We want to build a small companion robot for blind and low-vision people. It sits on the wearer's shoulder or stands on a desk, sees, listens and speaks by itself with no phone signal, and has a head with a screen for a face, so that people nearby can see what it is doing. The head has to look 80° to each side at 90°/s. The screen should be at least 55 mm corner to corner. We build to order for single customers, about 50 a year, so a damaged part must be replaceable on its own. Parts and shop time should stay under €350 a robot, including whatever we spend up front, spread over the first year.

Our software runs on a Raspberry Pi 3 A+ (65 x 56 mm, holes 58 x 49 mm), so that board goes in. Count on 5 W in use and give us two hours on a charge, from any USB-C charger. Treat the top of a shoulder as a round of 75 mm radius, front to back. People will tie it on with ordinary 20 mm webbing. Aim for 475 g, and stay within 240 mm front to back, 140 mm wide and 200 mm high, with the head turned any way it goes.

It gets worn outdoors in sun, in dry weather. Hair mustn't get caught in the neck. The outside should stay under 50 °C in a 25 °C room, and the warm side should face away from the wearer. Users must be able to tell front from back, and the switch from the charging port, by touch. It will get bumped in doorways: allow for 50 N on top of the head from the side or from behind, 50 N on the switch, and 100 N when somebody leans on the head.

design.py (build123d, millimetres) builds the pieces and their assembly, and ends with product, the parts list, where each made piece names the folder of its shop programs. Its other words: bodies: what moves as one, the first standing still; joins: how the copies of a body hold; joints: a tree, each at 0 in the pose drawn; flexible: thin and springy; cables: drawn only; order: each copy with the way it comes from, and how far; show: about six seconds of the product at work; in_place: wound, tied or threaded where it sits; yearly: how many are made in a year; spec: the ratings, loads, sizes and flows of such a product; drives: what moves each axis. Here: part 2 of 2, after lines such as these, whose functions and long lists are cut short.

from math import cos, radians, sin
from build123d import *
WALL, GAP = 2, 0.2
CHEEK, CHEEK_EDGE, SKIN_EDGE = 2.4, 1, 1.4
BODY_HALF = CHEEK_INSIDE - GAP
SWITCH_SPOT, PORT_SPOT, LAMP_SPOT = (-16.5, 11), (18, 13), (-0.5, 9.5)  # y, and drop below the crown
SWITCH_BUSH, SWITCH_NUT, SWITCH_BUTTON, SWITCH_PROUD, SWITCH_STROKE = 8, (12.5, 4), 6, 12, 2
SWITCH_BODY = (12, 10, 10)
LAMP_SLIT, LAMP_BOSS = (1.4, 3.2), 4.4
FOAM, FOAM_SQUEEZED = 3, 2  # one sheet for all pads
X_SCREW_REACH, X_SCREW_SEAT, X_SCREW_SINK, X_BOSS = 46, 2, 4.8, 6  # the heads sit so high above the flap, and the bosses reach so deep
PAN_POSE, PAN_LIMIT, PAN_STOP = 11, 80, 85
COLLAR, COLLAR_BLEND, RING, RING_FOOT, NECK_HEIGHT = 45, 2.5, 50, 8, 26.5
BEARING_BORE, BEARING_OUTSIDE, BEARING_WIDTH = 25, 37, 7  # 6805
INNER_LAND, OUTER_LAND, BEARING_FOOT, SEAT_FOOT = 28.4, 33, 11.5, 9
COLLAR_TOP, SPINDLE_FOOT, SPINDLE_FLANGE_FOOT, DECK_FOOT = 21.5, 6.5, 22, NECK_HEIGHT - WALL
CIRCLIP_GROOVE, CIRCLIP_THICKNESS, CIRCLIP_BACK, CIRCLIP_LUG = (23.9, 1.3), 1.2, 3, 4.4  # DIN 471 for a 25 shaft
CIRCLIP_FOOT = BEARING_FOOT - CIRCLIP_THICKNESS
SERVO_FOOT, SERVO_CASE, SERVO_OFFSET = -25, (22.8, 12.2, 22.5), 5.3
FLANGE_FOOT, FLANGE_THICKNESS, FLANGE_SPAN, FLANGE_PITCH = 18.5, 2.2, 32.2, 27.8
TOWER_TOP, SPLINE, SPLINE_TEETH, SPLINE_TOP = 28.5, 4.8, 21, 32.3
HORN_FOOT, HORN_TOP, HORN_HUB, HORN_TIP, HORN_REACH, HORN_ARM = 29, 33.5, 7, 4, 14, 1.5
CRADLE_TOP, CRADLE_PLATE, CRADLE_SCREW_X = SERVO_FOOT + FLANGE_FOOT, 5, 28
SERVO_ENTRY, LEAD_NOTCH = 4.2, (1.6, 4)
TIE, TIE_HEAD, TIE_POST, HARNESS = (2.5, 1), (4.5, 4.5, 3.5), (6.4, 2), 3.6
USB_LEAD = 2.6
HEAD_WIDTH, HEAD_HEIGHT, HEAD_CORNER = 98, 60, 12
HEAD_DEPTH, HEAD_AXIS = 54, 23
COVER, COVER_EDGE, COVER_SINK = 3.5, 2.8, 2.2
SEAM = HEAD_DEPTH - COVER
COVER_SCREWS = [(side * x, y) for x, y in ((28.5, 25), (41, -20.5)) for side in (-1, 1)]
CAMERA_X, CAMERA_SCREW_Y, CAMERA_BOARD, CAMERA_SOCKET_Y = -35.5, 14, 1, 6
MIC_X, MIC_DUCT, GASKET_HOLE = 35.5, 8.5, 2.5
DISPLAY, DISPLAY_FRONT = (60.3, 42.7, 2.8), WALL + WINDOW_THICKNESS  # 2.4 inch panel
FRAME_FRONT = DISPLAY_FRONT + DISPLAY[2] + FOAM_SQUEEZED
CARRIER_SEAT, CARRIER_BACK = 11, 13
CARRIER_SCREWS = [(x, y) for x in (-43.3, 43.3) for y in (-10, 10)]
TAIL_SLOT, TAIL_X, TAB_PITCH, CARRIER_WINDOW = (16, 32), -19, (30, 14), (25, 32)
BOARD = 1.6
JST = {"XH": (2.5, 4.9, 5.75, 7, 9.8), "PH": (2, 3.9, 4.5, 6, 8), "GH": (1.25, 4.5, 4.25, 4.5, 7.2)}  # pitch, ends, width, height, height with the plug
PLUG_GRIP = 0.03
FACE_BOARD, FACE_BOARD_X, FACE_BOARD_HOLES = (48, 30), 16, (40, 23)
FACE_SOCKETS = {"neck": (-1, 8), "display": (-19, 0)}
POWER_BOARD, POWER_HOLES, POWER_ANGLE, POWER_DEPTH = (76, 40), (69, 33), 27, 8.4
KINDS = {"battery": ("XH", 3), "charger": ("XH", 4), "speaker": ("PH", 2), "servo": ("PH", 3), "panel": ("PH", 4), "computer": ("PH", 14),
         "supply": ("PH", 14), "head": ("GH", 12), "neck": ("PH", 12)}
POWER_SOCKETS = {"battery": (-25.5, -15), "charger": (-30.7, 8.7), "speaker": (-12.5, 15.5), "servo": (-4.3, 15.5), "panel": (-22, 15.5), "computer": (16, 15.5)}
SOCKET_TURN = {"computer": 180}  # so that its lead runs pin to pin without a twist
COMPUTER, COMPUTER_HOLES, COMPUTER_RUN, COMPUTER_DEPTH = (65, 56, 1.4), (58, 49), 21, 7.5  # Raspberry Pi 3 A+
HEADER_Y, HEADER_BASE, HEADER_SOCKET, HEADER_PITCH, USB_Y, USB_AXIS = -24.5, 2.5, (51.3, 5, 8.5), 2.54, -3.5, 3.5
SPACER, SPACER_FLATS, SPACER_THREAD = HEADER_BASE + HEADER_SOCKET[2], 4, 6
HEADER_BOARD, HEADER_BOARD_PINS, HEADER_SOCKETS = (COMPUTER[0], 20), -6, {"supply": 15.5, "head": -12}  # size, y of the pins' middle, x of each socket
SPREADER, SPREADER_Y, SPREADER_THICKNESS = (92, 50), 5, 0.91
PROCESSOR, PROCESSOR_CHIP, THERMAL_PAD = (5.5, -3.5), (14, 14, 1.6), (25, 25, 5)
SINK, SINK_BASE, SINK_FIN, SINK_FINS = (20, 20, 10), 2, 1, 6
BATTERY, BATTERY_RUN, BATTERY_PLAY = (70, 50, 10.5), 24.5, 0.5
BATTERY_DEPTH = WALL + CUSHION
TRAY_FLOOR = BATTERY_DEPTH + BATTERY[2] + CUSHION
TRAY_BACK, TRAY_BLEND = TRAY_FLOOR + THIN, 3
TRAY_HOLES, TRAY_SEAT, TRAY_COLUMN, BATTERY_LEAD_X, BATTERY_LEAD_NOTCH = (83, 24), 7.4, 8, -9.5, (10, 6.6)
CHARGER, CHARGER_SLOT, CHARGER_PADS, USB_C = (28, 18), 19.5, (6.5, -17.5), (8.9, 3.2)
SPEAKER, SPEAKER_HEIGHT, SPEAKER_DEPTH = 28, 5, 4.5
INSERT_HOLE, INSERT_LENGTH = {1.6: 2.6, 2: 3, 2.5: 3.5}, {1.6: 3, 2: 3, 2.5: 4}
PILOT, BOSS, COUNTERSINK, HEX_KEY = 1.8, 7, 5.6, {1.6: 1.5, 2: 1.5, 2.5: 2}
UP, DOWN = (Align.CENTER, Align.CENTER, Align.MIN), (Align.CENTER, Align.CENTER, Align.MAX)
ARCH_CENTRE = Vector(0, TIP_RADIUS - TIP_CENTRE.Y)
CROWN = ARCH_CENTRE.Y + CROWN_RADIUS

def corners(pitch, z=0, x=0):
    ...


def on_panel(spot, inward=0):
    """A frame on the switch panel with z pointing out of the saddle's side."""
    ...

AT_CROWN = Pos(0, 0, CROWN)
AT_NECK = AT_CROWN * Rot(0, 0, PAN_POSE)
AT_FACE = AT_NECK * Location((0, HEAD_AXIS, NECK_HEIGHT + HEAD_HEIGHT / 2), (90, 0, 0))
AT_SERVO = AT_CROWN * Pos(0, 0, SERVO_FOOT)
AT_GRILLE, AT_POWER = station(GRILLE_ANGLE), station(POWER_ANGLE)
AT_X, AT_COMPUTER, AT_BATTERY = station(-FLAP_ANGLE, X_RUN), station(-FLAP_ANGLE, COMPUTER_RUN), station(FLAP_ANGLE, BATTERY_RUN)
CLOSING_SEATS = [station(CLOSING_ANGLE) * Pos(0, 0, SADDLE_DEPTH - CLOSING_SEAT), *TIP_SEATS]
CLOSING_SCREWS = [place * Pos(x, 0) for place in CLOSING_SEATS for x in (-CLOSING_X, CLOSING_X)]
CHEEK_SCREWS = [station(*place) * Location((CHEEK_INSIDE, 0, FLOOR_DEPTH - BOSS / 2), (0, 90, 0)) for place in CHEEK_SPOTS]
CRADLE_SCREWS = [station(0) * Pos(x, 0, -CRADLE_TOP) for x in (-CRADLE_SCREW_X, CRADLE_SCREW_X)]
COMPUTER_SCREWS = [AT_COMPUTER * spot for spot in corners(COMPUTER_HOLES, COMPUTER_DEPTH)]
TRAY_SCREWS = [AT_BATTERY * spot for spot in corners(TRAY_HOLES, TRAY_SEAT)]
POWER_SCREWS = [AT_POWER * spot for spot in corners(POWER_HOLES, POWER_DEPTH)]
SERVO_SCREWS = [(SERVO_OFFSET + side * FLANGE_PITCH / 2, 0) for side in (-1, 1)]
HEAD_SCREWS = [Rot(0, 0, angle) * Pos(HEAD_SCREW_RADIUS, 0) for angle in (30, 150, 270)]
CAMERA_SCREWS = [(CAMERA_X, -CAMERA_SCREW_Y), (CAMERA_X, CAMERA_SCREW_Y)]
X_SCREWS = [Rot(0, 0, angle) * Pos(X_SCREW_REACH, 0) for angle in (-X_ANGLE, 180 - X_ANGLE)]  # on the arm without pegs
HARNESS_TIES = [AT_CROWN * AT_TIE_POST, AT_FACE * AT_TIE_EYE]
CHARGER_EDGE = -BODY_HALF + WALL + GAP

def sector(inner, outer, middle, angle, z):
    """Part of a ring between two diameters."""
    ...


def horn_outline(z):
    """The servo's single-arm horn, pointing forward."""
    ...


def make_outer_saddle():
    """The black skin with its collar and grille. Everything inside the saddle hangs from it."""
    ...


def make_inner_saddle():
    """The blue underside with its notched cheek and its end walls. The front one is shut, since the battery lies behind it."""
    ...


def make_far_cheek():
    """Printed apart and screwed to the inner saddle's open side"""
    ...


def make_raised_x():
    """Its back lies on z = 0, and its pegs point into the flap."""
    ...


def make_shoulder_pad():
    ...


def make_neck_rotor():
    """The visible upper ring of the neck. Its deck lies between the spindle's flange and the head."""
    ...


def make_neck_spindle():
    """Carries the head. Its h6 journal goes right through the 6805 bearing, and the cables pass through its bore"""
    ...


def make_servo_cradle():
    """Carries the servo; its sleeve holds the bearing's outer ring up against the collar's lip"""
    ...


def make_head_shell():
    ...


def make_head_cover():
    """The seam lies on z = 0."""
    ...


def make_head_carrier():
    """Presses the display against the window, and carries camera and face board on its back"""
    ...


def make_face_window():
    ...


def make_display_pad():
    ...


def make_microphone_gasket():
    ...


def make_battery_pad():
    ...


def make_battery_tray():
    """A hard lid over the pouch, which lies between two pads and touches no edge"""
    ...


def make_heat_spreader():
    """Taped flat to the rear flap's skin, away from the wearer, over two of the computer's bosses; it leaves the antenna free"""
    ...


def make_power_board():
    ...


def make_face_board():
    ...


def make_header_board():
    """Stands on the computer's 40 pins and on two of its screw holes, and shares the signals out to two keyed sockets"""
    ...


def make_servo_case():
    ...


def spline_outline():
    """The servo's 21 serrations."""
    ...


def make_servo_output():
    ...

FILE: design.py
def make_servo_horn():
    with BuildPart() as horn:
        extrude(horn_outline(HORN_TOP), HORN_ARM, dir=(0, 0, -1))
        with Locations((0, 0, HORN_FOOT)):
            Cylinder(HORN_HUB / 2, HORN_TOP - HORN_FOOT, align=UP)
        extrude(spline_outline(), SPLINE_TOP - HORN_FOOT, mode=Mode.SUBTRACT)
        Cylinder(1.35, HORN_TOP, align=UP, mode=Mode.SUBTRACT)
        with Locations(*[(0, y) for y in range(6, HORN_REACH + 1, 2)]):
            Cylinder(0.5, HORN_TOP, align=UP, mode=Mode.SUBTRACT)
    return horn.part


def bearing_ring(inside, outside):
    with BuildPart() as ring:
        Cylinder(outside / 2, BEARING_WIDTH, align=UP)
        Hole(inside / 2)
        chamfer(ring.edges().filter_by(GeomType.CIRCLE), 0.3)
    return ring.part


def make_bearing_inner():
    return bearing_ring(BEARING_BORE, 28.8)


def make_bearing_outer():
    """With its two shields, which lie below the faces."""
    with BuildPart() as ring:
        add(bearing_ring(29.2, BEARING_OUTSIDE))
        with Locations((0, 0, 0), (0, 0, BEARING_WIDTH)):
            Cylinder(OUTER_LAND / 2 + 0.2, 0.8, mode=Mode.SUBTRACT)
    return ring.part


def make_circlip():
    bore, gap = CIRCLIP_GROOVE[0] / 2, 2
    with BuildPart() as clip:
        with BuildSketch():
            with Locations((0, CIRCLIP_BACK / 4)):
                Circle(bore + 0.75 * CIRCLIP_BACK)
            add(sector(bore, 2 * (bore + CIRCLIP_LUG), 270, 40, 0))
            Circle(bore, mode=Mode.SUBTRACT)
            with Locations((0, -bore - CIRCLIP_LUG / 2)):
                Rectangle(gap, 2 * CIRCLIP_LUG, mode=Mode.SUBTRACT)
                with GridLocations(3 * gap, 0, 2, 1):
                    Circle(1, mode=Mode.SUBTRACT)
        extrude(amount=CIRCLIP_THICKNESS)
    return clip.part


def make_computer():
    top = COMPUTER[2]
    with BuildPart() as computer:
        with BuildSketch():
            RectangleRounded(*COMPUTER[:2], 3)
            with GridLocations(*COMPUTER_HOLES, 2, 2):
                Circle(1.35, mode=Mode.SUBTRACT)
        extrude(amount=top)
        # Header, processor, radio, USB, HDMI, micro USB, audio jack, camera and display sockets
        for x, y, size in ((0, HEADER_Y, (51, 5, HEADER_BASE)), (*PROCESSOR, PROCESSOR_CHIP), (21, -14, (11, 13, 1.6)), (-27.5, USB_Y, (14, 14.5, 7)), (0.5, 23.5, (15, 11.5, 6)),
                           (22, 26, (8, 5.6, 2.8)), (-21, 22.5, (7, 14, 6)), (-12.5, 16.5, (4, 22, 5.5)), (28.5, 0, (4, 22, 5.5))):
            with Locations((x, y, top)):
                Box(*size, align=UP)
        with Locations((0, HEADER_Y, top)):
            with GridLocations(0, HEADER_PITCH, 1, 2):
                Box(49, 0.64, 8.5, align=UP)
        with Locations((-30.5, USB_Y, top + USB_AXIS)):
            Box(9, 12, 4.5, mode=Mode.SUBTRACT)
        with Locations((28, 0, 0)):  # memory card
            Box(14, 12, 1.4, align=DOWN)
    return computer.part


def make_header_socket():
    with BuildPart() as socket:
        Box(*HEADER_SOCKET, align=UP)
        with GridLocations(0, HEADER_PITCH, 1, 2):
            Box(49, 0.64 - PLUG_GRIP, 6.2, align=UP, mode=Mode.SUBTRACT)
    return socket.part


def make_header_spacer():
    with BuildPart() as spacer:
        with BuildSketch():
            RegularPolygon(SPACER_FLATS / 2, 6, major_radius=False)
        extrude(amount=SPACER)
        Cylinder(1.25, SPACER_THREAD, align=DOWN)
        with Locations((0, 0, SPACER)):
            Cylinder(1.25, SPACER_THREAD, align=DOWN, mode=Mode.SUBTRACT)
    return spacer.part


def make_heat_sink():
    """Its fins run up the flap, with the draught."""
    with BuildPart() as sink:
        Box(*SINK[:2], SINK_BASE, align=UP)
        with GridLocations((SINK[0] - SINK_FIN) / (SINK_FINS - 1), 0, SINK_FINS, 1):
            Box(SINK_FIN, *SINK[1:], align=UP)
    return sink.part


def make_usb_plug():
    """A right-angled USB-A plug; its shoulder lies on x = 0."""
    with BuildPart() as plug:
        Box(11, 18, 8, align=(Align.MAX, Align.CENTER, Align.CENTER))
        fillet(plug.edges().filter_by(Axis.Z), 2)
        Box(9, 12, 4.5 + PLUG_GRIP, align=(Align.MIN, Align.CENTER, Align.CENTER))
    return plug.part


def make_thermal_pad():
    with BuildPart() as pad:
        Box(*THERMAL_PAD, align=UP)
    return pad.part


def make_battery():
    with BuildPart() as pack:
        Box(*BATTERY, align=UP)
        fillet(pack.edges().filter_by(Axis.Y), 2)
    return pack.part


def make_harness_tie():
    """Its post stands on the origin, and the cables lie toward +y."""
    width, length = TIE_POST[0], TIE_POST[1] + HARNESS
    with BuildPart() as tie:
        with BuildSketch():
            with Locations((0, HARNESS / 2)):
                RectangleRounded(width + 2 * TIE[1], length + 2 * TIE[1], TIE_POST[1] / 2 + TIE[1])
                RectangleRounded(width, length, TIE_POST[1] / 2, mode=Mode.SUBTRACT)
        extrude(amount=TIE[0] / 2, both=True)
        with Locations(Location((width / 2, HARNESS - TIE[1], 0), (0, 90, 0))):
            Box(*TIE_HEAD, align=UP)
    return tie.part


def make_charger():
    """The mouth of its USB-C receptacle lies on z = 0."""
    reach = CHARGER_EDGE + BODY_HALF
    with BuildPart() as charger:
        with BuildSketch():
            SlotOverall(*USB_C, rotation=90)
        extrude(amount=-7.5)
        with BuildSketch():
            SlotOverall(8.3, 2.6, rotation=90)
            Rectangle(0.7, 6.7, mode=Mode.SUBTRACT)
        extrude(amount=-6.2, mode=Mode.SUBTRACT)
        with Locations((0.1 - USB_C[1] / 2 - BOARD / 2, 0, -reach)):
            Box(BOARD, CHARGER[1], CHARGER[0], align=DOWN)
        for y, z, size in ((-3, -14, (3, 6, 6)), (0, -22, (1, 4, 4)), (*CHARGER_PADS, (1.5, 3, 9))):  # coil, chip, the lead's pads
            with Locations((-USB_C[1] / 2, y, z)):
                Box(*size, align=(Align.MIN, Align.CENTER, Align.CENTER))
    return charger.part


def make_speaker():
    with BuildPart() as speaker:
        with BuildSketch(Plane.XZ):
            Polygon((0, 1.2), (11.5, 0.5), (12, 0), (SPEAKER / 2, 0), (SPEAKER / 2, 2.4), (8, 3), (8, SPEAKER_HEIGHT), (0, SPEAKER_HEIGHT), align=None)
        revolve(axis=Axis.Z)
        with Locations((-10.5, 0, 2)):  # solder tags
            Box(3.5, 7, 1.5, align=UP)
    return speaker.part


def make_power_switch():
    """A momentary push switch. The panel's outer face lies on z = 0."""
    with BuildPart() as switch:
        with Locations((0, 0, -WALL)):
            Box(*SWITCH_BODY, align=DOWN)
            Cylinder(SWITCH_BUSH / 2, WALL + SWITCH_NUT[1], align=UP)
            with GridLocations(3, 0, 2, 1):
                Box(0.8, 2, 14, align=DOWN)
        with Locations((0, 0, SWITCH_NUT[1])):
            Cone(SWITCH_BUSH / 2, SWITCH_BUTTON / 2 + 0.4, 2.5, align=UP)
        with Locations((0, 0, -SWITCH_STROKE)):
            Cylinder(SWITCH_BUTTON / 2 + 0.05, SWITCH_PROUD, align=UP, mode=Mode.SUBTRACT)
    return switch.part


def make_switch_button():
    with BuildPart() as button:
        Cylinder(SWITCH_BUTTON / 2, SWITCH_PROUD, align=UP)
        fillet(button.edges().group_by(Axis.Z)[-1], SWITCH_BUTTON / 2 - 0.4)
    return button.part


def make_switch_nut():
    with BuildPart() as nut:
        Cylinder(SWITCH_NUT[0] / 2, SWITCH_NUT[1], align=UP)
        chamfer(nut.edges().group_by(Axis.Z)[-1], 0.6)
        with PolarLocations(SWITCH_NUT[0] / 2 + 0.1, 20):
            Cylinder(0.45, SWITCH_NUT[1], align=UP, mode=Mode.SUBTRACT)
        Hole(SWITCH_BUSH / 2)
    return nut.part


def make_status_lamp():
    with BuildPart() as lamp:
        Cylinder(1.5, 5.2, align=UP)
        fillet(lamp.edges().group_by(Axis.Z)[-1], 1.4)
        Cylinder(1.9, 1, align=UP)
        with GridLocations(2.5, 0, 2, 1):
            Box(0.5, 0.5, 4, align=DOWN)
    return lamp.part


def make_display():
    with BuildPart() as display:
        Box(*DISPLAY, align=UP)
    return display.part


def make_camera():
    with BuildPart() as camera:
        with BuildSketch():
            RectangleRounded(10, 2 * CAMERA_SCREW_Y + 7, 1.5)
            with GridLocations(0, 2 * CAMERA_SCREW_Y, 1, 2):
                Circle(1.1, mode=Mode.SUBTRACT)
        extrude(amount=CAMERA_BOARD)
        Cylinder(3.5, CARRIER_BACK - DISPLAY_FRONT - 0.5, align=DOWN)
        with Locations((0, 0, DISPLAY_FRONT + 0.5 - CARRIER_BACK)):
            Cone(2.6, 1.2, 0.8, align=UP, mode=Mode.SUBTRACT)
        for y, size in ((CAMERA_SOCKET_Y, (4, 7, 4.5)), (-4, (6, 6, 1))):  # the lead's plug in its socket, controller
            with Locations((0, y, CAMERA_BOARD)):
                Box(*size, align=UP)
    return camera.part


def jst_room(series, ways, grip=0):
    """The hollow of a JST socket, with the keyway in one wall."""
    pitch, ends, width = JST[series][:3]
    with BuildSketch(Plane.XY.offset(1.2)) as room:
        Rectangle((ways - 1) * pitch + ends - 1.2, width - 1.2 + grip)
        Rectangle(1.2, width / 2, align=(Align.CENTER, Align.MIN))
    return room.sketch


def jst_socket(series, ways):
    pitch, ends, width, height, _ = JST[series]
    with BuildPart() as socket:
        Box((ways - 1) * pitch + ends, width, height, align=UP)
        extrude(jst_room(series, ways), height, mode=Mode.SUBTRACT)
    return socket.part


def jst_plug(series, ways):
    pitch, ends, width, height, mated = JST[series]
    with BuildPart() as plug:
        extrude(jst_room(series, ways, PLUG_GRIP), height - 1.2)
        with Locations((0, 0, height)):
            Box((ways - 1) * pitch + ends, width, mated - height, align=UP)
        with Locations((0, 0, mated)):
            with GridLocations(pitch, 0, ways, 1):
                Box(0.7 * pitch, pitch, 1, align=DOWN, mode=Mode.SUBTRACT)
    return plug.part


def screw(size, length, head, height, cap=False):
    """A pan head screw with a cross recess, or a cap screw with a hexagon socket."""
    with BuildPart() as part:
        Cylinder(head / 2, height, align=UP)
        fillet(part.edges().group_by(Axis.Z)[-1], height * (0.1 if cap else 0.5))
        Cylinder(size / 2, length, align=DOWN)
        chamfer(part.edges().group_by(Axis.Z)[0], size / 8)
        with BuildSketch(Plane.XY.offset(height)):
            if cap:
                RegularPolygon(HEX_KEY[size] / 2, 6, major_radius=False)
            else:
                for angle in (0, 90):
                    Rectangle(head / 2, size / 4, rotation=angle)
        extrude(amount=-height * 0.55, mode=Mode.SUBTRACT)
    return part.part


def countersunk_screw(size, length):
    """The top of its head lies on z = 0."""
    with BuildPart() as part:
        Cone(size / 2, COUNTERSINK / 2, (COUNTERSINK - size) / 2, align=DOWN)
        Cylinder(size / 2, length, align=DOWN)
        chamfer(part.edges().group_by(Axis.Z)[0], size / 8)
        with BuildSketch():
            RegularPolygon(1.5 / 2, 6, major_radius=False)
        extrude(amount=-1.1, mode=Mode.SUBTRACT)
    return part.part


def insert(size):
    with BuildPart() as part:
        Cylinder(INSERT_HOLE[size] / 2, INSERT_LENGTH[size], align=DOWN)
        Hole(size / 2)
    return part.part


FLIP = Rot(180, 0, 0)
AT_PI = AT_COMPUTER * Pos(0, 0, COMPUTER_DEPTH)
AT_POWER_BOARD = AT_POWER * Pos(0, 0, POWER_DEPTH)
AT_FACE_BOARD = AT_FACE * Pos(FACE_BOARD_X, 0, CARRIER_BACK)
AT_CAMERA = AT_FACE * Pos(CAMERA_X, 0, CARRIER_BACK)
AT_HEADER = AT_PI * Pos(0, HEADER_Y, COMPUTER[2] + HEADER_BASE)
AT_HEADER_BOARD = AT_HEADER * Pos(0, HEADER_BOARD_PINS, HEADER_SOCKET[2] + BOARD) * FLIP
AT_SPACERS = [place * Pos(0, 0, COMPUTER[2]) for place in COMPUTER_SCREWS[::2]]
AT_USB_PLUG = AT_PI * Pos(-35, USB_Y, COMPUTER[2] + USB_AXIS)
AT_SPEAKER = AT_GRILLE * Pos(0, 0, SPEAKER_DEPTH)
AT_PACK = AT_BATTERY * Pos(0, 0, BATTERY_DEPTH)
AT_LAMP = on_panel(LAMP_SPOT, LAMP_BOSS + 1)
AT_SOCKET = {name: AT_POWER_BOARD * Location((x, y, BOARD), SOCKET_TURN.get(name, 0)) for name, (x, y) in POWER_SOCKETS.items()}
AT_SOCKET["neck"] = AT_FACE_BOARD * Pos(*FACE_SOCKETS["neck"], BOARD)
# The header board's sockets lie on their sides, with their mouths at its edge.
AT_SOCKET |= {name: AT_HEADER_BOARD * Location((x, HEADER_BOARD[1] / 2 - JST[KINDS[name][0]][3], BOARD + JST[KINDS[name][0]][2] / 2), (-90, 0, 0)) for name, x in HEADER_SOCKETS.items()}

if __name__ == "__main__":
    screw_m25x4, screw_m25x6, screw_m25x8, screw_m25x16 = [screw(2.5, length, 5, 2.1) for length in (4, 6, 8, 16)]
    countersunk_m25x8, screw_m2x5, screw_m2x4 = countersunk_screw(2.5, 8), screw(2, 5, 3.8, 2, True), screw(2, 4, 3.8, 2, True)
    screw_m16x4, tapping_screw = screw(1.6, 4, 3, 1.6, True), screw(2.2, 6.5, 4.2, 1.8)
    insert_m25, insert_m2, insert_m16 = insert(2.5), insert(2), insert(1.6)
    battery_pad, harness_tie, header_spacer = make_battery_pad(), make_harness_tie(), make_header_spacer()
    assembly = Compound(children=[
        Location() * make_outer_saddle(),  # Outer saddle-1
        Location() * make_inner_saddle(),  # Inner saddle-1
        Location() * make_far_cheek(),  # Far cheek-1
        *[place * insert_m25 for place in CHEEK_SCREWS],  # Cheek insert
        *[place * Pos(0, 0, CHEEK) * countersunk_m25x8 for place in CHEEK_SCREWS],  # Cheek screw
        AT_X * make_raised_x(),  # Raised X-1
        *[AT_X * place * Pos(0, 0, -X_SCREW_SEAT) * FLIP * tapping_screw for place in X_SCREWS],  # X screw
        Pos(0, 0, ARCH_CENTRE.Y) * make_shoulder_pad(),  # Shoulder pad-1
        *[place * insert_m25 for place in CLOSING_SCREWS],  # Closing insert
        *[place * Pos(0, 0, WALL) * screw_m25x6 for place in CLOSING_SCREWS],  # Closing screw
        on_panel(SWITCH_SPOT) * make_power_switch(),  # Power switch-1
        on_panel(SWITCH_SPOT) * make_switch_button(),  # Switch button-1
        on_panel(SWITCH_SPOT) * make_switch_nut(),  # Switch nut-1
        AT_LAMP * make_status_lamp(),  # Status lamp-1
        on_panel(PORT_SPOT) * make_charger(),  # Charger-1
        AT_SPEAKER * make_speaker(),  # Speaker-1
        AT_POWER_BOARD * make_power_board(),  # Power board-1
        *[place * Pos(0, 0, BOARD) * tapping_screw for place in POWER_SCREWS],  # Power board screw
        AT_SOCKET["battery"] * jst_socket(*KINDS["battery"]),  # XH3 socket-1
        AT_SOCKET["battery"] * jst_plug(*KINDS["battery"]),  # XH3 plug-1
        AT_SOCKET["charger"] * jst_socket(*KINDS["charger"]),  # XH4 socket-1
        AT_SOCKET["charger"] * jst_plug(*KINDS["charger"]),  # XH4 plug-1
        AT_SOCKET["speaker"] * jst_socket(*KINDS["speaker"]),  # PH2 socket-1
        AT_SOCKET["speaker"] * jst_plug(*KINDS["speaker"]),  # PH2 plug-1
        AT_SOCKET["servo"] * jst_socket(*KINDS["servo"]),  # PH3 socket-1
        AT_SOCKET["servo"] * jst_plug(*KINDS["servo"]),  # PH3 plug-1
        AT_SOCKET["panel"] * jst_socket(*KINDS["panel"]),  # PH4 socket-1
        AT_SOCKET["panel"] * jst_plug(*KINDS["panel"]),  # PH4 plug-1
        AT_SOCKET["computer"] * jst_socket(*KINDS["computer"]),  # PH14 socket-1
        AT_SOCKET["computer"] * jst_plug(*KINDS["computer"]),  # PH14 plug-1
        AT_COMPUTER * Pos(0, SPREADER_Y, WALL) * make_heat_spreader(),  # Heat spreader-1
        AT_COMPUTER * Pos(*PROCESSOR, WALL + SPREADER_THICKNESS) * make_thermal_pad(),  # Thermal pad-1
        AT_PI * make_computer(),  # Computer-1
        *[place * insert_m25 for place in COMPUTER_SCREWS],  # Computer insert
        *[place * Pos(0, 0, COMPUTER[2]) * screw_m25x6 for place in COMPUTER_SCREWS[1::2]],  # Computer screw
        AT_PI * Pos(*PROCESSOR, COMPUTER[2] + PROCESSOR_CHIP[2]) * make_heat_sink(),  # Heat sink-1
        *[place * header_spacer for place in AT_SPACERS],  # Header spacer
        AT_HEADER_BOARD * make_header_board(),  # Header board-1
        AT_HEADER * make_header_socket(),  # Header socket-1
        *[place * Pos(0, 0, SPACER + BOARD) * screw_m25x6 for place in AT_SPACERS],  # Header screw
        AT_SOCKET["supply"] * jst_socket(*KINDS["supply"]),  # PH14 side socket-1
        AT_SOCKET["supply"] * jst_plug(*KINDS["supply"]),  # PH14 plug-2
        AT_SOCKET["head"] * jst_socket(*KINDS["head"]),  # GH12 side socket-1
        AT_SOCKET["head"] * jst_plug(*KINDS["head"]),  # GH12 plug-1
        AT_USB_PLUG * make_usb_plug(),  # USB plug-1
        *[AT_BATTERY * Pos(0, 0, depth) * battery_pad for depth in (WALL, TRAY_FLOOR - FOAM)],  # Battery pad
        AT_PACK * make_battery(),  # Battery-1
        AT_BATTERY * make_battery_tray(),  # Battery tray-1
        *[place * insert_m25 for place in TRAY_SCREWS],  # Tray insert
        *[AT_BATTERY * place * screw_m25x16 for place in corners(TRAY_HOLES, TRAY_BACK)],  # Tray screw
        AT_CROWN * make_servo_cradle(),  # Servo cradle-1
        *[place * insert_m25 for place in CRADLE_SCREWS],  # Cradle insert
        *[place * Pos(0, 0, CRADLE_PLATE) * screw_m25x8 for place in CRADLE_SCREWS],  # Cradle screw
        AT_SERVO * make_servo_case(),  # Servo case-1
        *[AT_SERVO * Pos(x, y, FLANGE_FOOT + FLANGE_THICKNESS) * tapping_screw for x, y in SERVO_SCREWS],  # Servo screw
        AT_NECK * Pos(0, 0, SERVO_FOOT) * make_servo_output(),  # Servo output-1
        AT_NECK * Pos(0, 0, SERVO_FOOT) * make_servo_horn(),  # Servo horn-1
        AT_NECK * Pos(0, 0, SERVO_FOOT + HORN_TOP) * screw_m25x4,  # Horn screw-1
        AT_CROWN * Pos(0, 0, BEARING_FOOT) * make_bearing_outer(),  # Bearing outer ring-1
        AT_NECK * Pos(0, 0, BEARING_FOOT) * make_bearing_inner(),  # Bearing inner ring-1
        AT_NECK * make_neck_rotor(),  # Neck rotor-1
        AT_NECK * make_neck_spindle(),  # Neck spindle-1
        AT_NECK * Pos(0, 0, CIRCLIP_FOOT) * make_circlip(),  # Circlip-1
        AT_FACE * make_head_shell(),  # Head shell-1
        *[AT_NECK * place * Pos(0, 0, NECK_HEIGHT) * FLIP * insert_m25 for place in HEAD_SCREWS],  # Head insert
        *[AT_NECK * place * Pos(0, 0, SPINDLE_FLANGE_FOOT) * FLIP * countersunk_m25x8 for place in HEAD_SCREWS],  # Head screw
        AT_FACE * Pos(0, 0, WALL) * make_face_window(),  # Face window-1
        AT_FACE * Pos(0, 0, DISPLAY_FRONT) * make_display(),  # Display-1
        AT_FACE * Pos(0, 0, FRAME_FRONT - FOAM) * make_display_pad(),  # Display pad-1
        AT_FACE * Pos(MIC_X, 0, DISPLAY_FRONT) * make_microphone_gasket(),  # Microphone gasket-1
        AT_FACE * make_head_carrier(),  # Head carrier-1
        *[AT_FACE * Pos(x, y, CARRIER_SEAT) * insert_m2 for x, y in CARRIER_SCREWS],  # Carrier insert
        *[AT_FACE * Pos(x, y, CARRIER_BACK) * screw_m2x5 for x, y in CARRIER_SCREWS],  # Carrier screw
        AT_CAMERA * make_camera(),  # Camera-1
        *[AT_FACE * Pos(x, y, CARRIER_BACK) * insert_m2 for x, y in CAMERA_SCREWS],  # Camera insert
        *[AT_FACE * Pos(x, y, CARRIER_BACK + CAMERA_BOARD) * screw_m2x4 for x, y in CAMERA_SCREWS],  # Camera screw
        AT_FACE_BOARD * make_face_board(),  # Face board-1
        *[AT_FACE_BOARD * place * tapping_screw for place in corners(FACE_BOARD_HOLES, BOARD)],  # Face board screw
        AT_SOCKET["neck"] * jst_socket(*KINDS["neck"]),  # PH12 socket-1
        AT_SOCKET["neck"] * jst_plug(*KINDS["neck"]),  # PH12 plug-1
        *[place * harness_tie for place in HARNESS_TIES],  # Harness tie
        AT_FACE * Pos(0, 0, SEAM) * make_head_cover(),  # Head cover-1
        *[AT_FACE * Pos(x, y, SEAM) * insert_m16 for x, y in COVER_SCREWS],  # Cover insert
        *[AT_FACE * Pos(x, y, HEAD_DEPTH - COVER_SINK) * screw_m16x4 for x, y in COVER_SCREWS],  # Cover screw
    ])


def copies(name, count):
    return [f"{name}-{n}" for n in range(1, count + 1)]


def spot(place, x, y, z):
    """A point of this frame in the robot's own."""
    return (place * Pos(x, y, z)).position


def way(place, direction=(0, 0, 1)):
    return list(spot(place, *direction) - place.position)


def made(folder, material, finish):
    return {"folder": folder, "material": material, "finish": finish}


def put(names, direction, travel=30):
    return {"put": names if isinstance(names, list) else [names], "from": list(direction), "travel": travel}


def crown(*points):
    """Points given from the crown."""
    return [spot(AT_CROWN, *point) for point in points]


def plug_top(name, x=0):
    return spot(AT_SOCKET[name], x, 0, JST[KINDS[name][0]][-1])


def wires(d, colours, points, first, last, pitch=0, turning=0, body="saddle", flat=False):
    """Wires side by side along one way. first, last: its direction at the ends. The last few points, "turning", go round with the head.
    flat: they stay in a row along x."""
    steps = [(b - a).normalized() for a, b in zip(points, points[1:])]
    ways = [Vector(first), *[(a + b).normalized() for a, b in zip(steps, steps[1:])], Vector(last)]
    for tie in HARNESS_TIES:
        axis = Vector(way(tie))
        ways = [(axis * axis.dot(along)).normalized() if (point - tie.position).length < TIE_POST[0] else along for point, along in zip(points, ways)]
    across = [Vector(1, 0, 0)]
    for along in ways:
        across.append(across[0] if flat or not pitch else (across[-1] - along * across[-1].dot(along)).normalized())
    bodies = [body] * (len(points) - turning) + ["head"] * turning
    return [{"d": d, "finish": f"{colour} rubber",
             "through": [[on, list(point + side * pitch * (n - (len(colours) - 1) / 2)), list(along)] for on, point, side, along in zip(bodies, points, across[1:], ways)]}
            for n, colour in enumerate(colours)]


def up_the_neck(x, loop):
    """Through the cradle's window and tie, past the horn's hub into the spindle's bore, then in a free loop to the tie under the head's roof."""
    lower, upper = [spot(tie, x, (TIE_POST[1] + HARNESS) / 2, 0) for tie in HARNESS_TIES]
    return [lower, *crown((x, -8.2, 3), (x, -6, 11), (x, -3.5, 20)), *[spot(AT_NECK, *p) for p in ((x, -4, NECK_HEIGHT + 3), *loop)], upper]


BLACK, BLUE, FILAMENT = "#2a2a2c plastic", "#1238b4 plastic", "ASA"
ABOVE, BELOW, INBOARD, OUTBOARD = (0, 0, 1), (0, 0, -1), (1, 0, 0), (-1, 0, 0)
BEHIND, AHEAD, IN_REAR, IN_FRONT = way(AT_FACE), way(AT_FACE, BELOW), way(AT_COMPUTER), way(AT_BATTERY)
OFF_BOARD, UP_REAR_FLAP, DOWN_REAR_FLAP = way(AT_POWER), way(AT_COMPUTER, (0, -1, 0)), way(AT_COMPUTER, (0, 1, 0))
KNOCK = 50  # newtons

# Rails
#   Pack, 7.4 V, 3 A: battery > J1 > fuse F1 > J2 > the charger's power path > J2 > both converters.
#   Charge, 8.4 V, 1 A: USB-C 5 V 3 A > charger > J2 > fuse F1 > pack. The charger feeds the robot apart from the pack, so that the charge ends.
#     The pack's thermistor > J1 > J2 > charger, which charges between 0 and 45 C only.
#   Logic, 5 V, 3 A: converter U1 > J4 > header board > computer, and through its USB the camera; amplifier U4 > J6 > speaker; R12 > J3 > lamp.
#   Servo, 5 V, 2 A: shunt R3 > converter U2 > J5 > pan servo (0.8 A at stall; its potentiometer is the encoder).
#     The computer sends the pulses through J4, reads current and pack voltage from U3, and turns U2 off on a stall.
#   Head, 3.3 V, 0.15 A: computer > header board > head harness > face board > display (SPI) and microphone (I2S).
#   Button > J3 > on/off controller U6, which enables U1. A press starts the robot. The next one cuts the servo's rail and asks the computer
#     to halt; once that has halted, as it also does at 6.8 V, U6 turns all off. So does a press of four seconds, or a pack under 6.3 V.
CABLES = [
    # Battery with its thermistor, 22 AWG
    *wires(1.3, ("red", "white", "black"), [plug_top("battery"), *crown((-22.5, 48, -39), (-15, 46.5, -36), (-8.5, 54, -34.5)),
                                            spot(AT_PACK, BATTERY_LEAD_X, BATTERY[1] / 2, BATTERY[2] / 2 + 2)], OFF_BOARD, way(AT_BATTERY, (0, -1, 0)), 1.4),
    # Charger: pack, system, thermistor, ground, 22 AWG
    *wires(1.3, ("red", "orange", "white", "black"), [plug_top("charger"), *crown((-31, 25, -28)), spot(on_panel(PORT_SPOT), -0.6, *CHARGER_PADS)],
           OFF_BOARD, (0, -1, 1), 2, flat=True),

    # Status lamp and button, on one plug
    *wires(1, ("blue", "black"), [plug_top("panel", -2), *crown((-23.5, 20.5, -24), (-23.5, 12.5, -24), (-27, 1.5, -18), (-33.5, -0.5, -15)),
                                  spot(AT_LAMP, 0, 0, -4)], OFF_BOARD, OUTBOARD, 2),
    *wires(1, ("white", "black"), [plug_top("panel", 2), *crown((-20, 20.5, -25), (-20, 11.5, -25), (-20.5, -3, -19.5), (-25, -13.5, -13.5)),
                                   spot(on_panel(SWITCH_SPOT), 0, 0, -WALL - 14)], OFF_BOARD, OUTBOARD, 2),
    # Speaker
    *wires(1, ("yellow", "black"), [plug_top("speaker"), *crown((-13, 20.5, -24.5), (-15, 10, -23), (-16, -9, -20), (-14.5, -25.5, -20)),
                                    spot(AT_SPEAKER, -10.5, 0, 3.5)], OFF_BOARD, way(AT_GRILLE, BELOW), 1.6),
    # Servo: its lead is cut short and crimped into the plug
    *wires(1, ("brown", "red", "orange"), [plug_top("servo"), *crown((-6, 21, -25), (-11.5, 14, -25.5), (-12, 3.5, -23)),
                                           spot(AT_SERVO, SERVO_OFFSET - SERVO_CASE[0] / 2, 0, 2.8)], OFF_BOARD, INBOARD, 1.1),
    # Computer, pin to pin, 24 AWG: servo enable and pulse, I2C, I2S, amplifier enable, off request, halted, ground and 5 V twice
    *wires(1.2, ("white", "orange", "brown", "purple", "green", "yellow", "blue", "grey", "white", "yellow", "black", "black", "red", "red"),
           [plug_top("computer"), *crown((18.5, 19, -26), (27, 7, -22), (28, -12.5, -17), (17, -39, -19)), plug_top("supply")], OFF_BOARD, DOWN_REAR_FLAP, 1.5, flat=True),
    # Head harness: twelve 30 AWG cores in a braided sleeve. Its small GH plug is passed down through the open neck.
    *wires(HARNESS, ["grey"], [plug_top("head"), *crown((-11, -42.5, -21.5), (-7.5, -33, -21), (-3, -24, -22), (0.5, -15, -18.5)),
                               *up_the_neck(USB_LEAD / 2, ((-1, -11, 42), (-15, -20, 57), (-14, -20, 73))),
                               spot(AT_NECK, 14, -16, 72), plug_top("neck")], UP_REAR_FLAP, AHEAD, turning=7),
    # Camera, USB. Its small plug at the camera's end is passed up through the open neck.
    *wires(USB_LEAD, ["black"], [spot(AT_USB_PLUG, -5.5, -9, 0), *crown((-38, -56.5, -32), (-29.5, -42, -24.5), (-13.5, -26, -25), (-4, -14, -18.5)),
                                 *up_the_neck(-HARNESS / 2, ((0, -5, 46), (21, -21, 56), (24, -21, 74))), spot(AT_NECK, -21, -12, 72),
                                 spot(AT_CAMERA, 0, CAMERA_SOCKET_Y, CAMERA_BOARD + 4.5)], UP_REAR_FLAP, AHEAD, turning=7),
    *wires(0.3, ["orange"], [*[spot(AT_FACE, x, 0, z) for x, z in ((-25, DISPLAY_FRONT + DISPLAY[2]), (-20.5, 8), (TAIL_X, 12), (-15, 15.6))],
                             spot(AT_FACE_BOARD, FACE_SOCKETS["display"][0] - 3, 0, BOARD + 1)], way(AT_FACE, INBOARD), way(AT_FACE, INBOARD), body="head"),
]
SERVO, SWITCH = "MG90S metal-gear micro servo 5 V, 0.18 N m", "momentary push switch 0.5 A 30 V, M8 x 0.75 bush"
BOARD_SOCKETS, BOARD_PLUGS = [["{}{} {}-1".format(*KINDS[name], half) for name in POWER_SOCKETS] for half in ("socket", "plug")]
SIDE_SOCKETS, SIDE_PLUGS = ["PH14 side socket-1", "GH12 side socket-1"], ["PH14 plug-2", "GH12 plug-1"]

product = {
    "name": "Companion robot",
    "yearly": 50,
    "pieces": {
        "Outer saddle": made("outer_saddle", FILAMENT, BLACK),
        "Inner saddle": made("inner_saddle", FILAMENT, BLUE),
        "Far cheek": made("far_cheek", FILAMENT, BLUE),
        "Raised X": made("raised_x", FILAMENT, BLUE),
        "Neck rotor": made("neck_rotor", FILAMENT, BLACK),
        "Neck spindle": made("neck_spindle", "aluminium 6061-T6", "aluminium"),
        "Battery tray": made("battery_tray", FILAMENT, BLACK),
        "Servo cradle": made("servo_cradle", FILAMENT, BLACK),
        "Head shell": made("head_shell", FILAMENT, BLACK),
        "Head cover": made("head_cover", FILAMENT, BLUE),
        "Head carrier": made("head_carrier", FILAMENT, BLACK),
        "Face window": made("face_window", "PC", "clear"),
        "Heat spreader": made("heat_spreader", "aluminium 5052-H32", "aluminium"),
        "Shoulder pad": made("shoulder_pad", "foam", "dark blue foam"),
        "Battery pad": made("battery_pad", "foam", "black foam"),
        "Display pad": made("display_pad", "foam", "black foam"),
        "Microphone gasket": made("microphone_gasket", "foam", "black foam"),
        "Power board": made("power_board", "FR4", "green plastic"),
        "Face board": made("face_board", "FR4", "green plastic"),
        "Header board": made("header_board", "FR4", "green plastic"),
        **{f"{series}{ways} {half}": {"bought": f"JST {series} {ways}-way {half}, keyed", "material": "PA6", "finish": "white plastic", "grams": ways / 10}
           for name, (series, ways) in KINDS.items() for half in ("side socket" if name in HEADER_SOCKETS else "socket", "plug")},
        "Servo case": {"bought": SERVO, "finish": "#30284a plastic", "grams": 12.5},
        "Servo output": {"bought": SERVO, "finish": "brass", "grams": 0.9,
                         "threads": [{"male": False, "d": 2.5, "pitch": 0.45, "from": [0, 0, SPLINE_TOP], "to": [0, 0, SPLINE_TOP - 5]}]},
        "Servo horn": {"bought": "single-arm servo horn, 21-tooth spline", "material": "PA6", "finish": "white plastic", "grams": 0.3},
        "Bearing outer ring": {"bought": "BEARING 6805", "grams": 14},
        "Bearing inner ring": {"bought": "BEARING 6805", "grams": 8},
        "Circlip": {"bought": "circlip DIN 471 25 x 1.2", "material": "spring steel", "finish": "blackened steel", "grams": 1.9, "flexible": True},
        "Computer": {"bought": "Raspberry Pi 3 A+ computer 5 V 2.5 W with memory card", "finish": "#1d6b38 plastic", "grams": 24},
        "Header socket": {"bought": "2 x 20 socket strip, 2.54 pitch, 8.5 high", "finish": "black plastic", "grams": 3},
        "Header spacer": {"bought": "hexagon spacer M2.5 x 11, male and female", "material": "brass C360", "finish": "brass", "grams": 1.2,
                          "threads": [{"male": True, "d": 2.5, "pitch": 0.45, "from": [0, 0, 0], "to": [0, 0, -SPACER_THREAD]},
                                      {"male": False, "d": 2.5, "pitch": 0.45, "from": [0, 0, SPACER], "to": [0, 0, SPACER - SPACER_THREAD]}]},
        "Heat sink": {"bought": "self-adhesive aluminium heat sink 20 x 20 x 10", "material": "aluminium 6063-T6", "finish": "aluminium", "grams": 4.8},
        "USB plug": {"bought": "right-angled USB-A plug", "finish": "black plastic", "grams": 4},
        "Thermal pad": {"bought": "self-adhesive thermal pad 25 x 25 x 5, 3 W/mK", "material": "silicone", "finish": "grey rubber", "grams": 7},
        "Battery": {"bought": "lithium pouch battery pack 2S 7.4 V 1800 mAh with protection board, balancer and thermistor", "finish": "#b8bcc4 plastic", "grams": 70},
        "Harness tie": {"bought": "cable tie 2.5 x 100", "material": "PA6", "finish": "white plastic", "grams": 0.2, "flexible": True},
        "Charger": {"bought": "USB-C 2S charger module (BQ25886) with power path and thermistor input, 5 V to 8.4 V 1 A", "finish": "#55595e plastic", "grams": 4},
        "Speaker": {"bought": "speaker 28 mm 8 ohm 1.5 W", "finish": "black plastic", "grams": 6},
        "Power switch": {"bought": SWITCH, "finish": "black plastic", "grams": 3.5,
                         "threads": [{"male": True, "d": SWITCH_BUSH, "pitch": 0.75, "from": [0, 0, -WALL], "to": [0, 0, SWITCH_NUT[1]]}]},
        "Switch button": {"bought": SWITCH, "finish": "black plastic", "grams": 0.5},
        "Switch nut": {"bought": "knurled panel nut M8 x 0.75", "finish": "black plastic", "grams": 0.5,
                       "threads": [{"male": False, "d": SWITCH_BUSH, "pitch": 0.75, "from": [0, 0, 0], "to": [0, 0, SWITCH_NUT[1]]}]},
        "Status lamp": {"bought": "LED 3", "finish": "blue plastic"},
        "Display": {"bought": "2.4 inch TFT display panel 320 x 240, SPI, 3.3 V 0.25 W", "finish": "#0c1420 plastic", "grams": 12},
        "Camera": {"bought": "USB camera module 5 MP, 5 V 0.6 W", "finish": "black plastic", "grams": 3},
        **{name: {"bought": "ISO7045 M2.5x6", "finish": "blackened steel"} for name in ("Closing screw", "Computer screw", "Header screw")},
        "Tray screw": {"bought": "ISO7045 M2.5x16"},
        "Cradle screw": {"bought": "ISO7045 M2.5x8"},
        "Horn screw": {"bought": "ISO7045 M2.5x4"},
        "Head screw": {"bought": "ISO10642 M2.5x8"},
        "Cheek screw": {"bought": "ISO10642 M2.5x8"},
        "Carrier screw": {"bought": "ISO4762 M2x5"},
        "Camera screw": {"bought": "ISO4762 M2x4"},
        "Cover screw": {"bought": "ISO4762 M1.6x4", "finish": "blackened steel"},
        **{name: {"bought": "TAPPING 2.2x6.5"} for name in ("Power board screw", "Face board screw", "Servo screw", "X screw")},
        **{name: {"bought": "INSERT M2.5x4"} for name in ("Closing insert", "Computer insert", "Cradle insert", "Head insert", "Tray insert", "Cheek insert")},
        **{name: {"bought": "INSERT M2x3"} for name in ("Carrier insert", "Camera insert")},
        "Cover insert": {"bought": "INSERT M1.6x3"},
    },
    "bodies": {
        "saddle": ["Outer saddle-1"],
        "button": ["Switch button-1"],
        "head": ["Neck rotor-1", "Neck spindle-1", "Circlip-1", "Bearing inner ring-1", "Servo output-1", "Servo horn-1", "Horn screw-1", "Head shell-1", "Head cover-1",
                 "Head carrier-1", "Face window-1", "Display-1", "Display pad-1", "Microphone gasket-1", "Camera-1", "Face board-1", "PH12 socket-1", "PH12 plug-1", "Harness tie-2",
                 *[copy for part, count in (("Head", 3), ("Carrier", 4), ("Camera", 2), ("Cover", 4))
                   for kind in ("insert", "screw") for copy in copies(f"{part} {kind}", count)], *copies("Face board screw", 4)],
    },
    "joins": [
        # The inserts are knurled and melted in, not pressed cold
        *[[copy, host, "press"] for name, count, host in (
            ("Closing insert", 6, "Outer saddle-1"), ("Computer insert", 4, "Outer saddle-1"), ("Cradle insert", 2, "Outer saddle-1"), ("Head insert", 3, "Head shell-1"),
            ("Carrier insert", 4, "Head shell-1"), ("Cover insert", 4, "Head shell-1"), ("Tray insert", 4, "Outer saddle-1"), ("Camera insert", 2, "Head carrier-1"),
            ("Cheek insert", 4, "Inner saddle-1"))
          for copy in copies(name, count)],
        # Beads of soft silicone, which are cut and peeled off for a repair
        *[[name, "Outer saddle-1", "glue"] for name in ("Speaker-1", "Status lamp-1")],
        # These are self-adhesive or taped, and peel off for a repair
        *[[name, "Outer saddle-1", "glue"] for name in ("Battery pad-1", "Heat spreader-1")],
        ["Battery pad-2", "Battery tray-1", "glue"],
        ["Shoulder pad-1", "Inner saddle-1", "glue"],
        ["Heat sink-1", "Computer-1", "glue"],
        ["Thermal pad-1", "Heat spreader-1", "glue"],
        ["Face window-1", "Head shell-1", "glue"],
        ["Display pad-1", "Head carrier-1", "glue"],
        ["Display-1", "Display pad-1", "glue"],
        ["Microphone gasket-1", "Face window-1", "glue"],
        # The horn is pushed onto the serrations, which carry the torque, and its screw holds it
        ["Servo horn-1", "Servo output-1", "press"],
        ["Circlip-1", "Neck spindle-1", "snap"],
        *[[socket, "Power board-1", "solder"] for socket in BOARD_SOCKETS],
        *[[socket, "Header board-1", "solder"] for socket in ("Header socket-1", *SIDE_SOCKETS)],
        ["PH12 socket-1", "Face board-1", "solder"],
        # The plugs go in and out by hand
        *[[plug, socket, "press"] for plug, socket in zip([*BOARD_PLUGS, *SIDE_PLUGS, "PH12 plug-1"], [*BOARD_SOCKETS, *SIDE_SOCKETS, "PH12 socket-1"])],
        ["Header socket-1", "Computer-1", "press"],
        ["USB plug-1", "Computer-1", "press"],
        ["Harness tie-1", "Servo cradle-1", "tie"],
        ["Harness tie-2", "Head shell-1", "tie"],
    ],
    "joints": [{"name": "pan", "type": "hinge", "on": "saddle", "moves": "head", "at": [0, 0, CROWN + BEARING_FOOT + BEARING_WIDTH / 2], "axis": [0, 0, 1],
                "range": [-PAN_LIMIT - PAN_POSE, PAN_LIMIT - PAN_POSE]},
               {"name": "power button", "type": "slide", "on": "saddle", "moves": "button", "at": list(on_panel(SWITCH_SPOT).position), "axis": [1, 0, 0],
                "range": [0, SWITCH_STROKE]}],
    # The servo could run at 600 degrees a second; the computer holds it to 90.
    "drives": [{"joint": "pan", "by": ["Servo case-1", "Servo output-1"], "rated": 0.06, "peak": 0.18, "speed": 90, "brake": False}],
    "cables": CABLES,
    "order": [
        put("Outer saddle-1", ABOVE),
        *[put(copies("Closing insert", 6)[2 * n:2 * n + 2], way(place), 10) for n, place in enumerate(CLOSING_SEATS)],
        put(copies("Computer insert", 4), IN_REAR, 10),
        put(copies("Cradle insert", 2), BELOW, 10),
        put(copies("Tray insert", 4), IN_FRONT, 10),
        put("Raised X-1", way(AT_X, BELOW), 10),
        put(copies("X screw", 2), way(AT_X, BELOW), 15),
        put("Speaker-1", way(AT_GRILLE)),
        put("Status lamp-1", INBOARD, 8),
        {"put": ["Power switch-1", "Switch button-1"], "path": [[15, 0, 0], [0, 0, -30]]},
        put("Switch nut-1", OUTBOARD, 15),
        {"group": "head", "steps": [
            put("Head shell-1", ABOVE),
            put(copies("Head insert", 3), BELOW, 10),
            put(copies("Carrier insert", 4) + copies("Cover insert", 4), BEHIND, 50),
            put("Face window-1", BEHIND, 60),
            put("Microphone gasket-1", BEHIND, 60),
            {"group": "carrier", "steps": [
                put("Head carrier-1", ABOVE),
                put(copies("Camera insert", 2), BEHIND, 10),
                put("Camera-1", BEHIND, 15),
                {"group": "face board", "steps": [put("Face board-1", ABOVE), put("PH12 socket-1", BEHIND, 10)]},
                put("@face board", BEHIND, 15),
                put(copies("Camera screw", 2) + copies("Face board screw", 4), BEHIND, 10),
                put("Display pad-1", AHEAD, 10),
                put("Display-1", AHEAD, 10)]},
            put("@carrier", BEHIND, 60),
            put(copies("Carrier screw", 4), BEHIND, 50),
            put("Neck rotor-1", BELOW, 10),
            put("Neck spindle-1", BELOW, 25),
            put(copies("Head screw", 3), BELOW, 25)]},
        put(["Bearing outer ring-1", "Bearing inner ring-1"], BELOW, 40),
        put("@head", ABOVE),
        put("Circlip-1", BELOW),
        # Both neck cables go through the spindle's open bore now, and lie in the cradle's slit as the drive is raised.
        put("PH12 plug-1", BEHIND, 40),
        {"group": "drive", "steps": [
            put("Servo cradle-1", ABOVE),
            {"put": ["Servo case-1", "Servo output-1"], "path": [[0, SERVO_ENTRY, 0], [0, 0, 40]]},
            put(copies("Servo screw", 2), ABOVE, 25),
            put("Servo horn-1", ABOVE, 15),
            put("Horn screw-1", ABOVE, 15)]},
        put("@drive", BELOW, 35),
        put(copies("Cradle screw", 2), BELOW, 15),
        {"put": copies("Harness tie", 2), "in_place": "tied"},
        put("Heat spreader-1", IN_REAR, 25),
        put("Thermal pad-1", IN_REAR, 25),
        put("Computer-1", IN_REAR, 25),
        put(copies("Computer screw", 2) + copies("Header spacer", 2), IN_REAR, 20),
        put("Heat sink-1", IN_REAR, 15),
        {"group": "header board", "steps": [put("Header board-1", ABOVE), put(["Header socket-1", *SIDE_SOCKETS], way(AT_HEADER_BOARD), 10)]},
        put("@header board", IN_REAR, 20),
        put(copies("Header screw", 2), IN_REAR, 15),
        *[{"put": [plug], "path": [[JST[plug[:2]][3] * v for v in UP_REAR_FLAP], [20 * v for v in IN_REAR]]} for plug in SIDE_PLUGS],
        {"put": ["USB plug-1"], "path": [[-10, 0, 0], [20 * v for v in IN_REAR]]},
        {"group": "power board", "steps": [put("Power board-1", ABOVE), put(BOARD_SOCKETS, OFF_BOARD, 10)]},
        put("@power board", OFF_BOARD, 25),
        put(copies("Power board screw", 4), OFF_BOARD, 15),
        put("Charger-1", BELOW, 25),
        put("Battery pad-1", IN_FRONT, 20),
        put("Battery-1", IN_FRONT, 20),
        {"group": "tray", "steps": [put("Battery tray-1", ABOVE), put("Battery pad-2", way(AT_BATTERY, BELOW), 20)]},
        put("@tray", IN_FRONT, 25),
        put(copies("Tray screw", 4), IN_FRONT, 25),
        put(BOARD_PLUGS, OFF_BOARD, 10),
        {"group": "underside", "steps": [
            put("Inner saddle-1", ABOVE),
            put(copies("Cheek insert", 4), INBOARD, 10),
            put("Far cheek-1", INBOARD, 10),
            put(copies("Cheek screw", 4), INBOARD, 15)]},
        put("@underside", BELOW, 80),
        *[put(copies("Closing screw", 6)[2 * n:2 * n + 2], way(place), 15) for n, place in enumerate(CLOSING_SEATS)],
        put("Shoulder pad-1", BELOW, 15),
        put("Head cover-1", BEHIND, 15),
        put(copies("Cover screw", 4), BEHIND, 10),
    ],
    "show": [{"move": {"power button": SWITCH_STROKE}, "seconds": 0.3}, {"move": {"power button": 0}, "light": True, "seconds": 0.3},
             {"move": {"pan": 65}, "seconds": 1.3}, {"move": {"pan": -85}, "seconds": 2.7}, {"move": {"pan": 0}, "seconds": 1.6}],
    "spec": {"grams": 475, "volts": 7.4, "watts": 5, "run_hours": 2,
             # A knock on the head from the side and from behind, a hand leaning on it, and a knock on the switch
             "loads": [*[{"on": "Head shell-1", "newtons": newtons, "way": list(along), "at": [0, 0, CROWN + NECK_HEIGHT + HEAD_HEIGHT]}
                         for newtons, along in ((KNOCK, INBOARD), (KNOCK, (0, 1, 0)), (2 * KNOCK, BELOW))],
                       {"on": "Power switch-1", "newtons": KNOCK, "way": list(INBOARD), "at": list(on_panel(SWITCH_SPOT).position)}]},
}
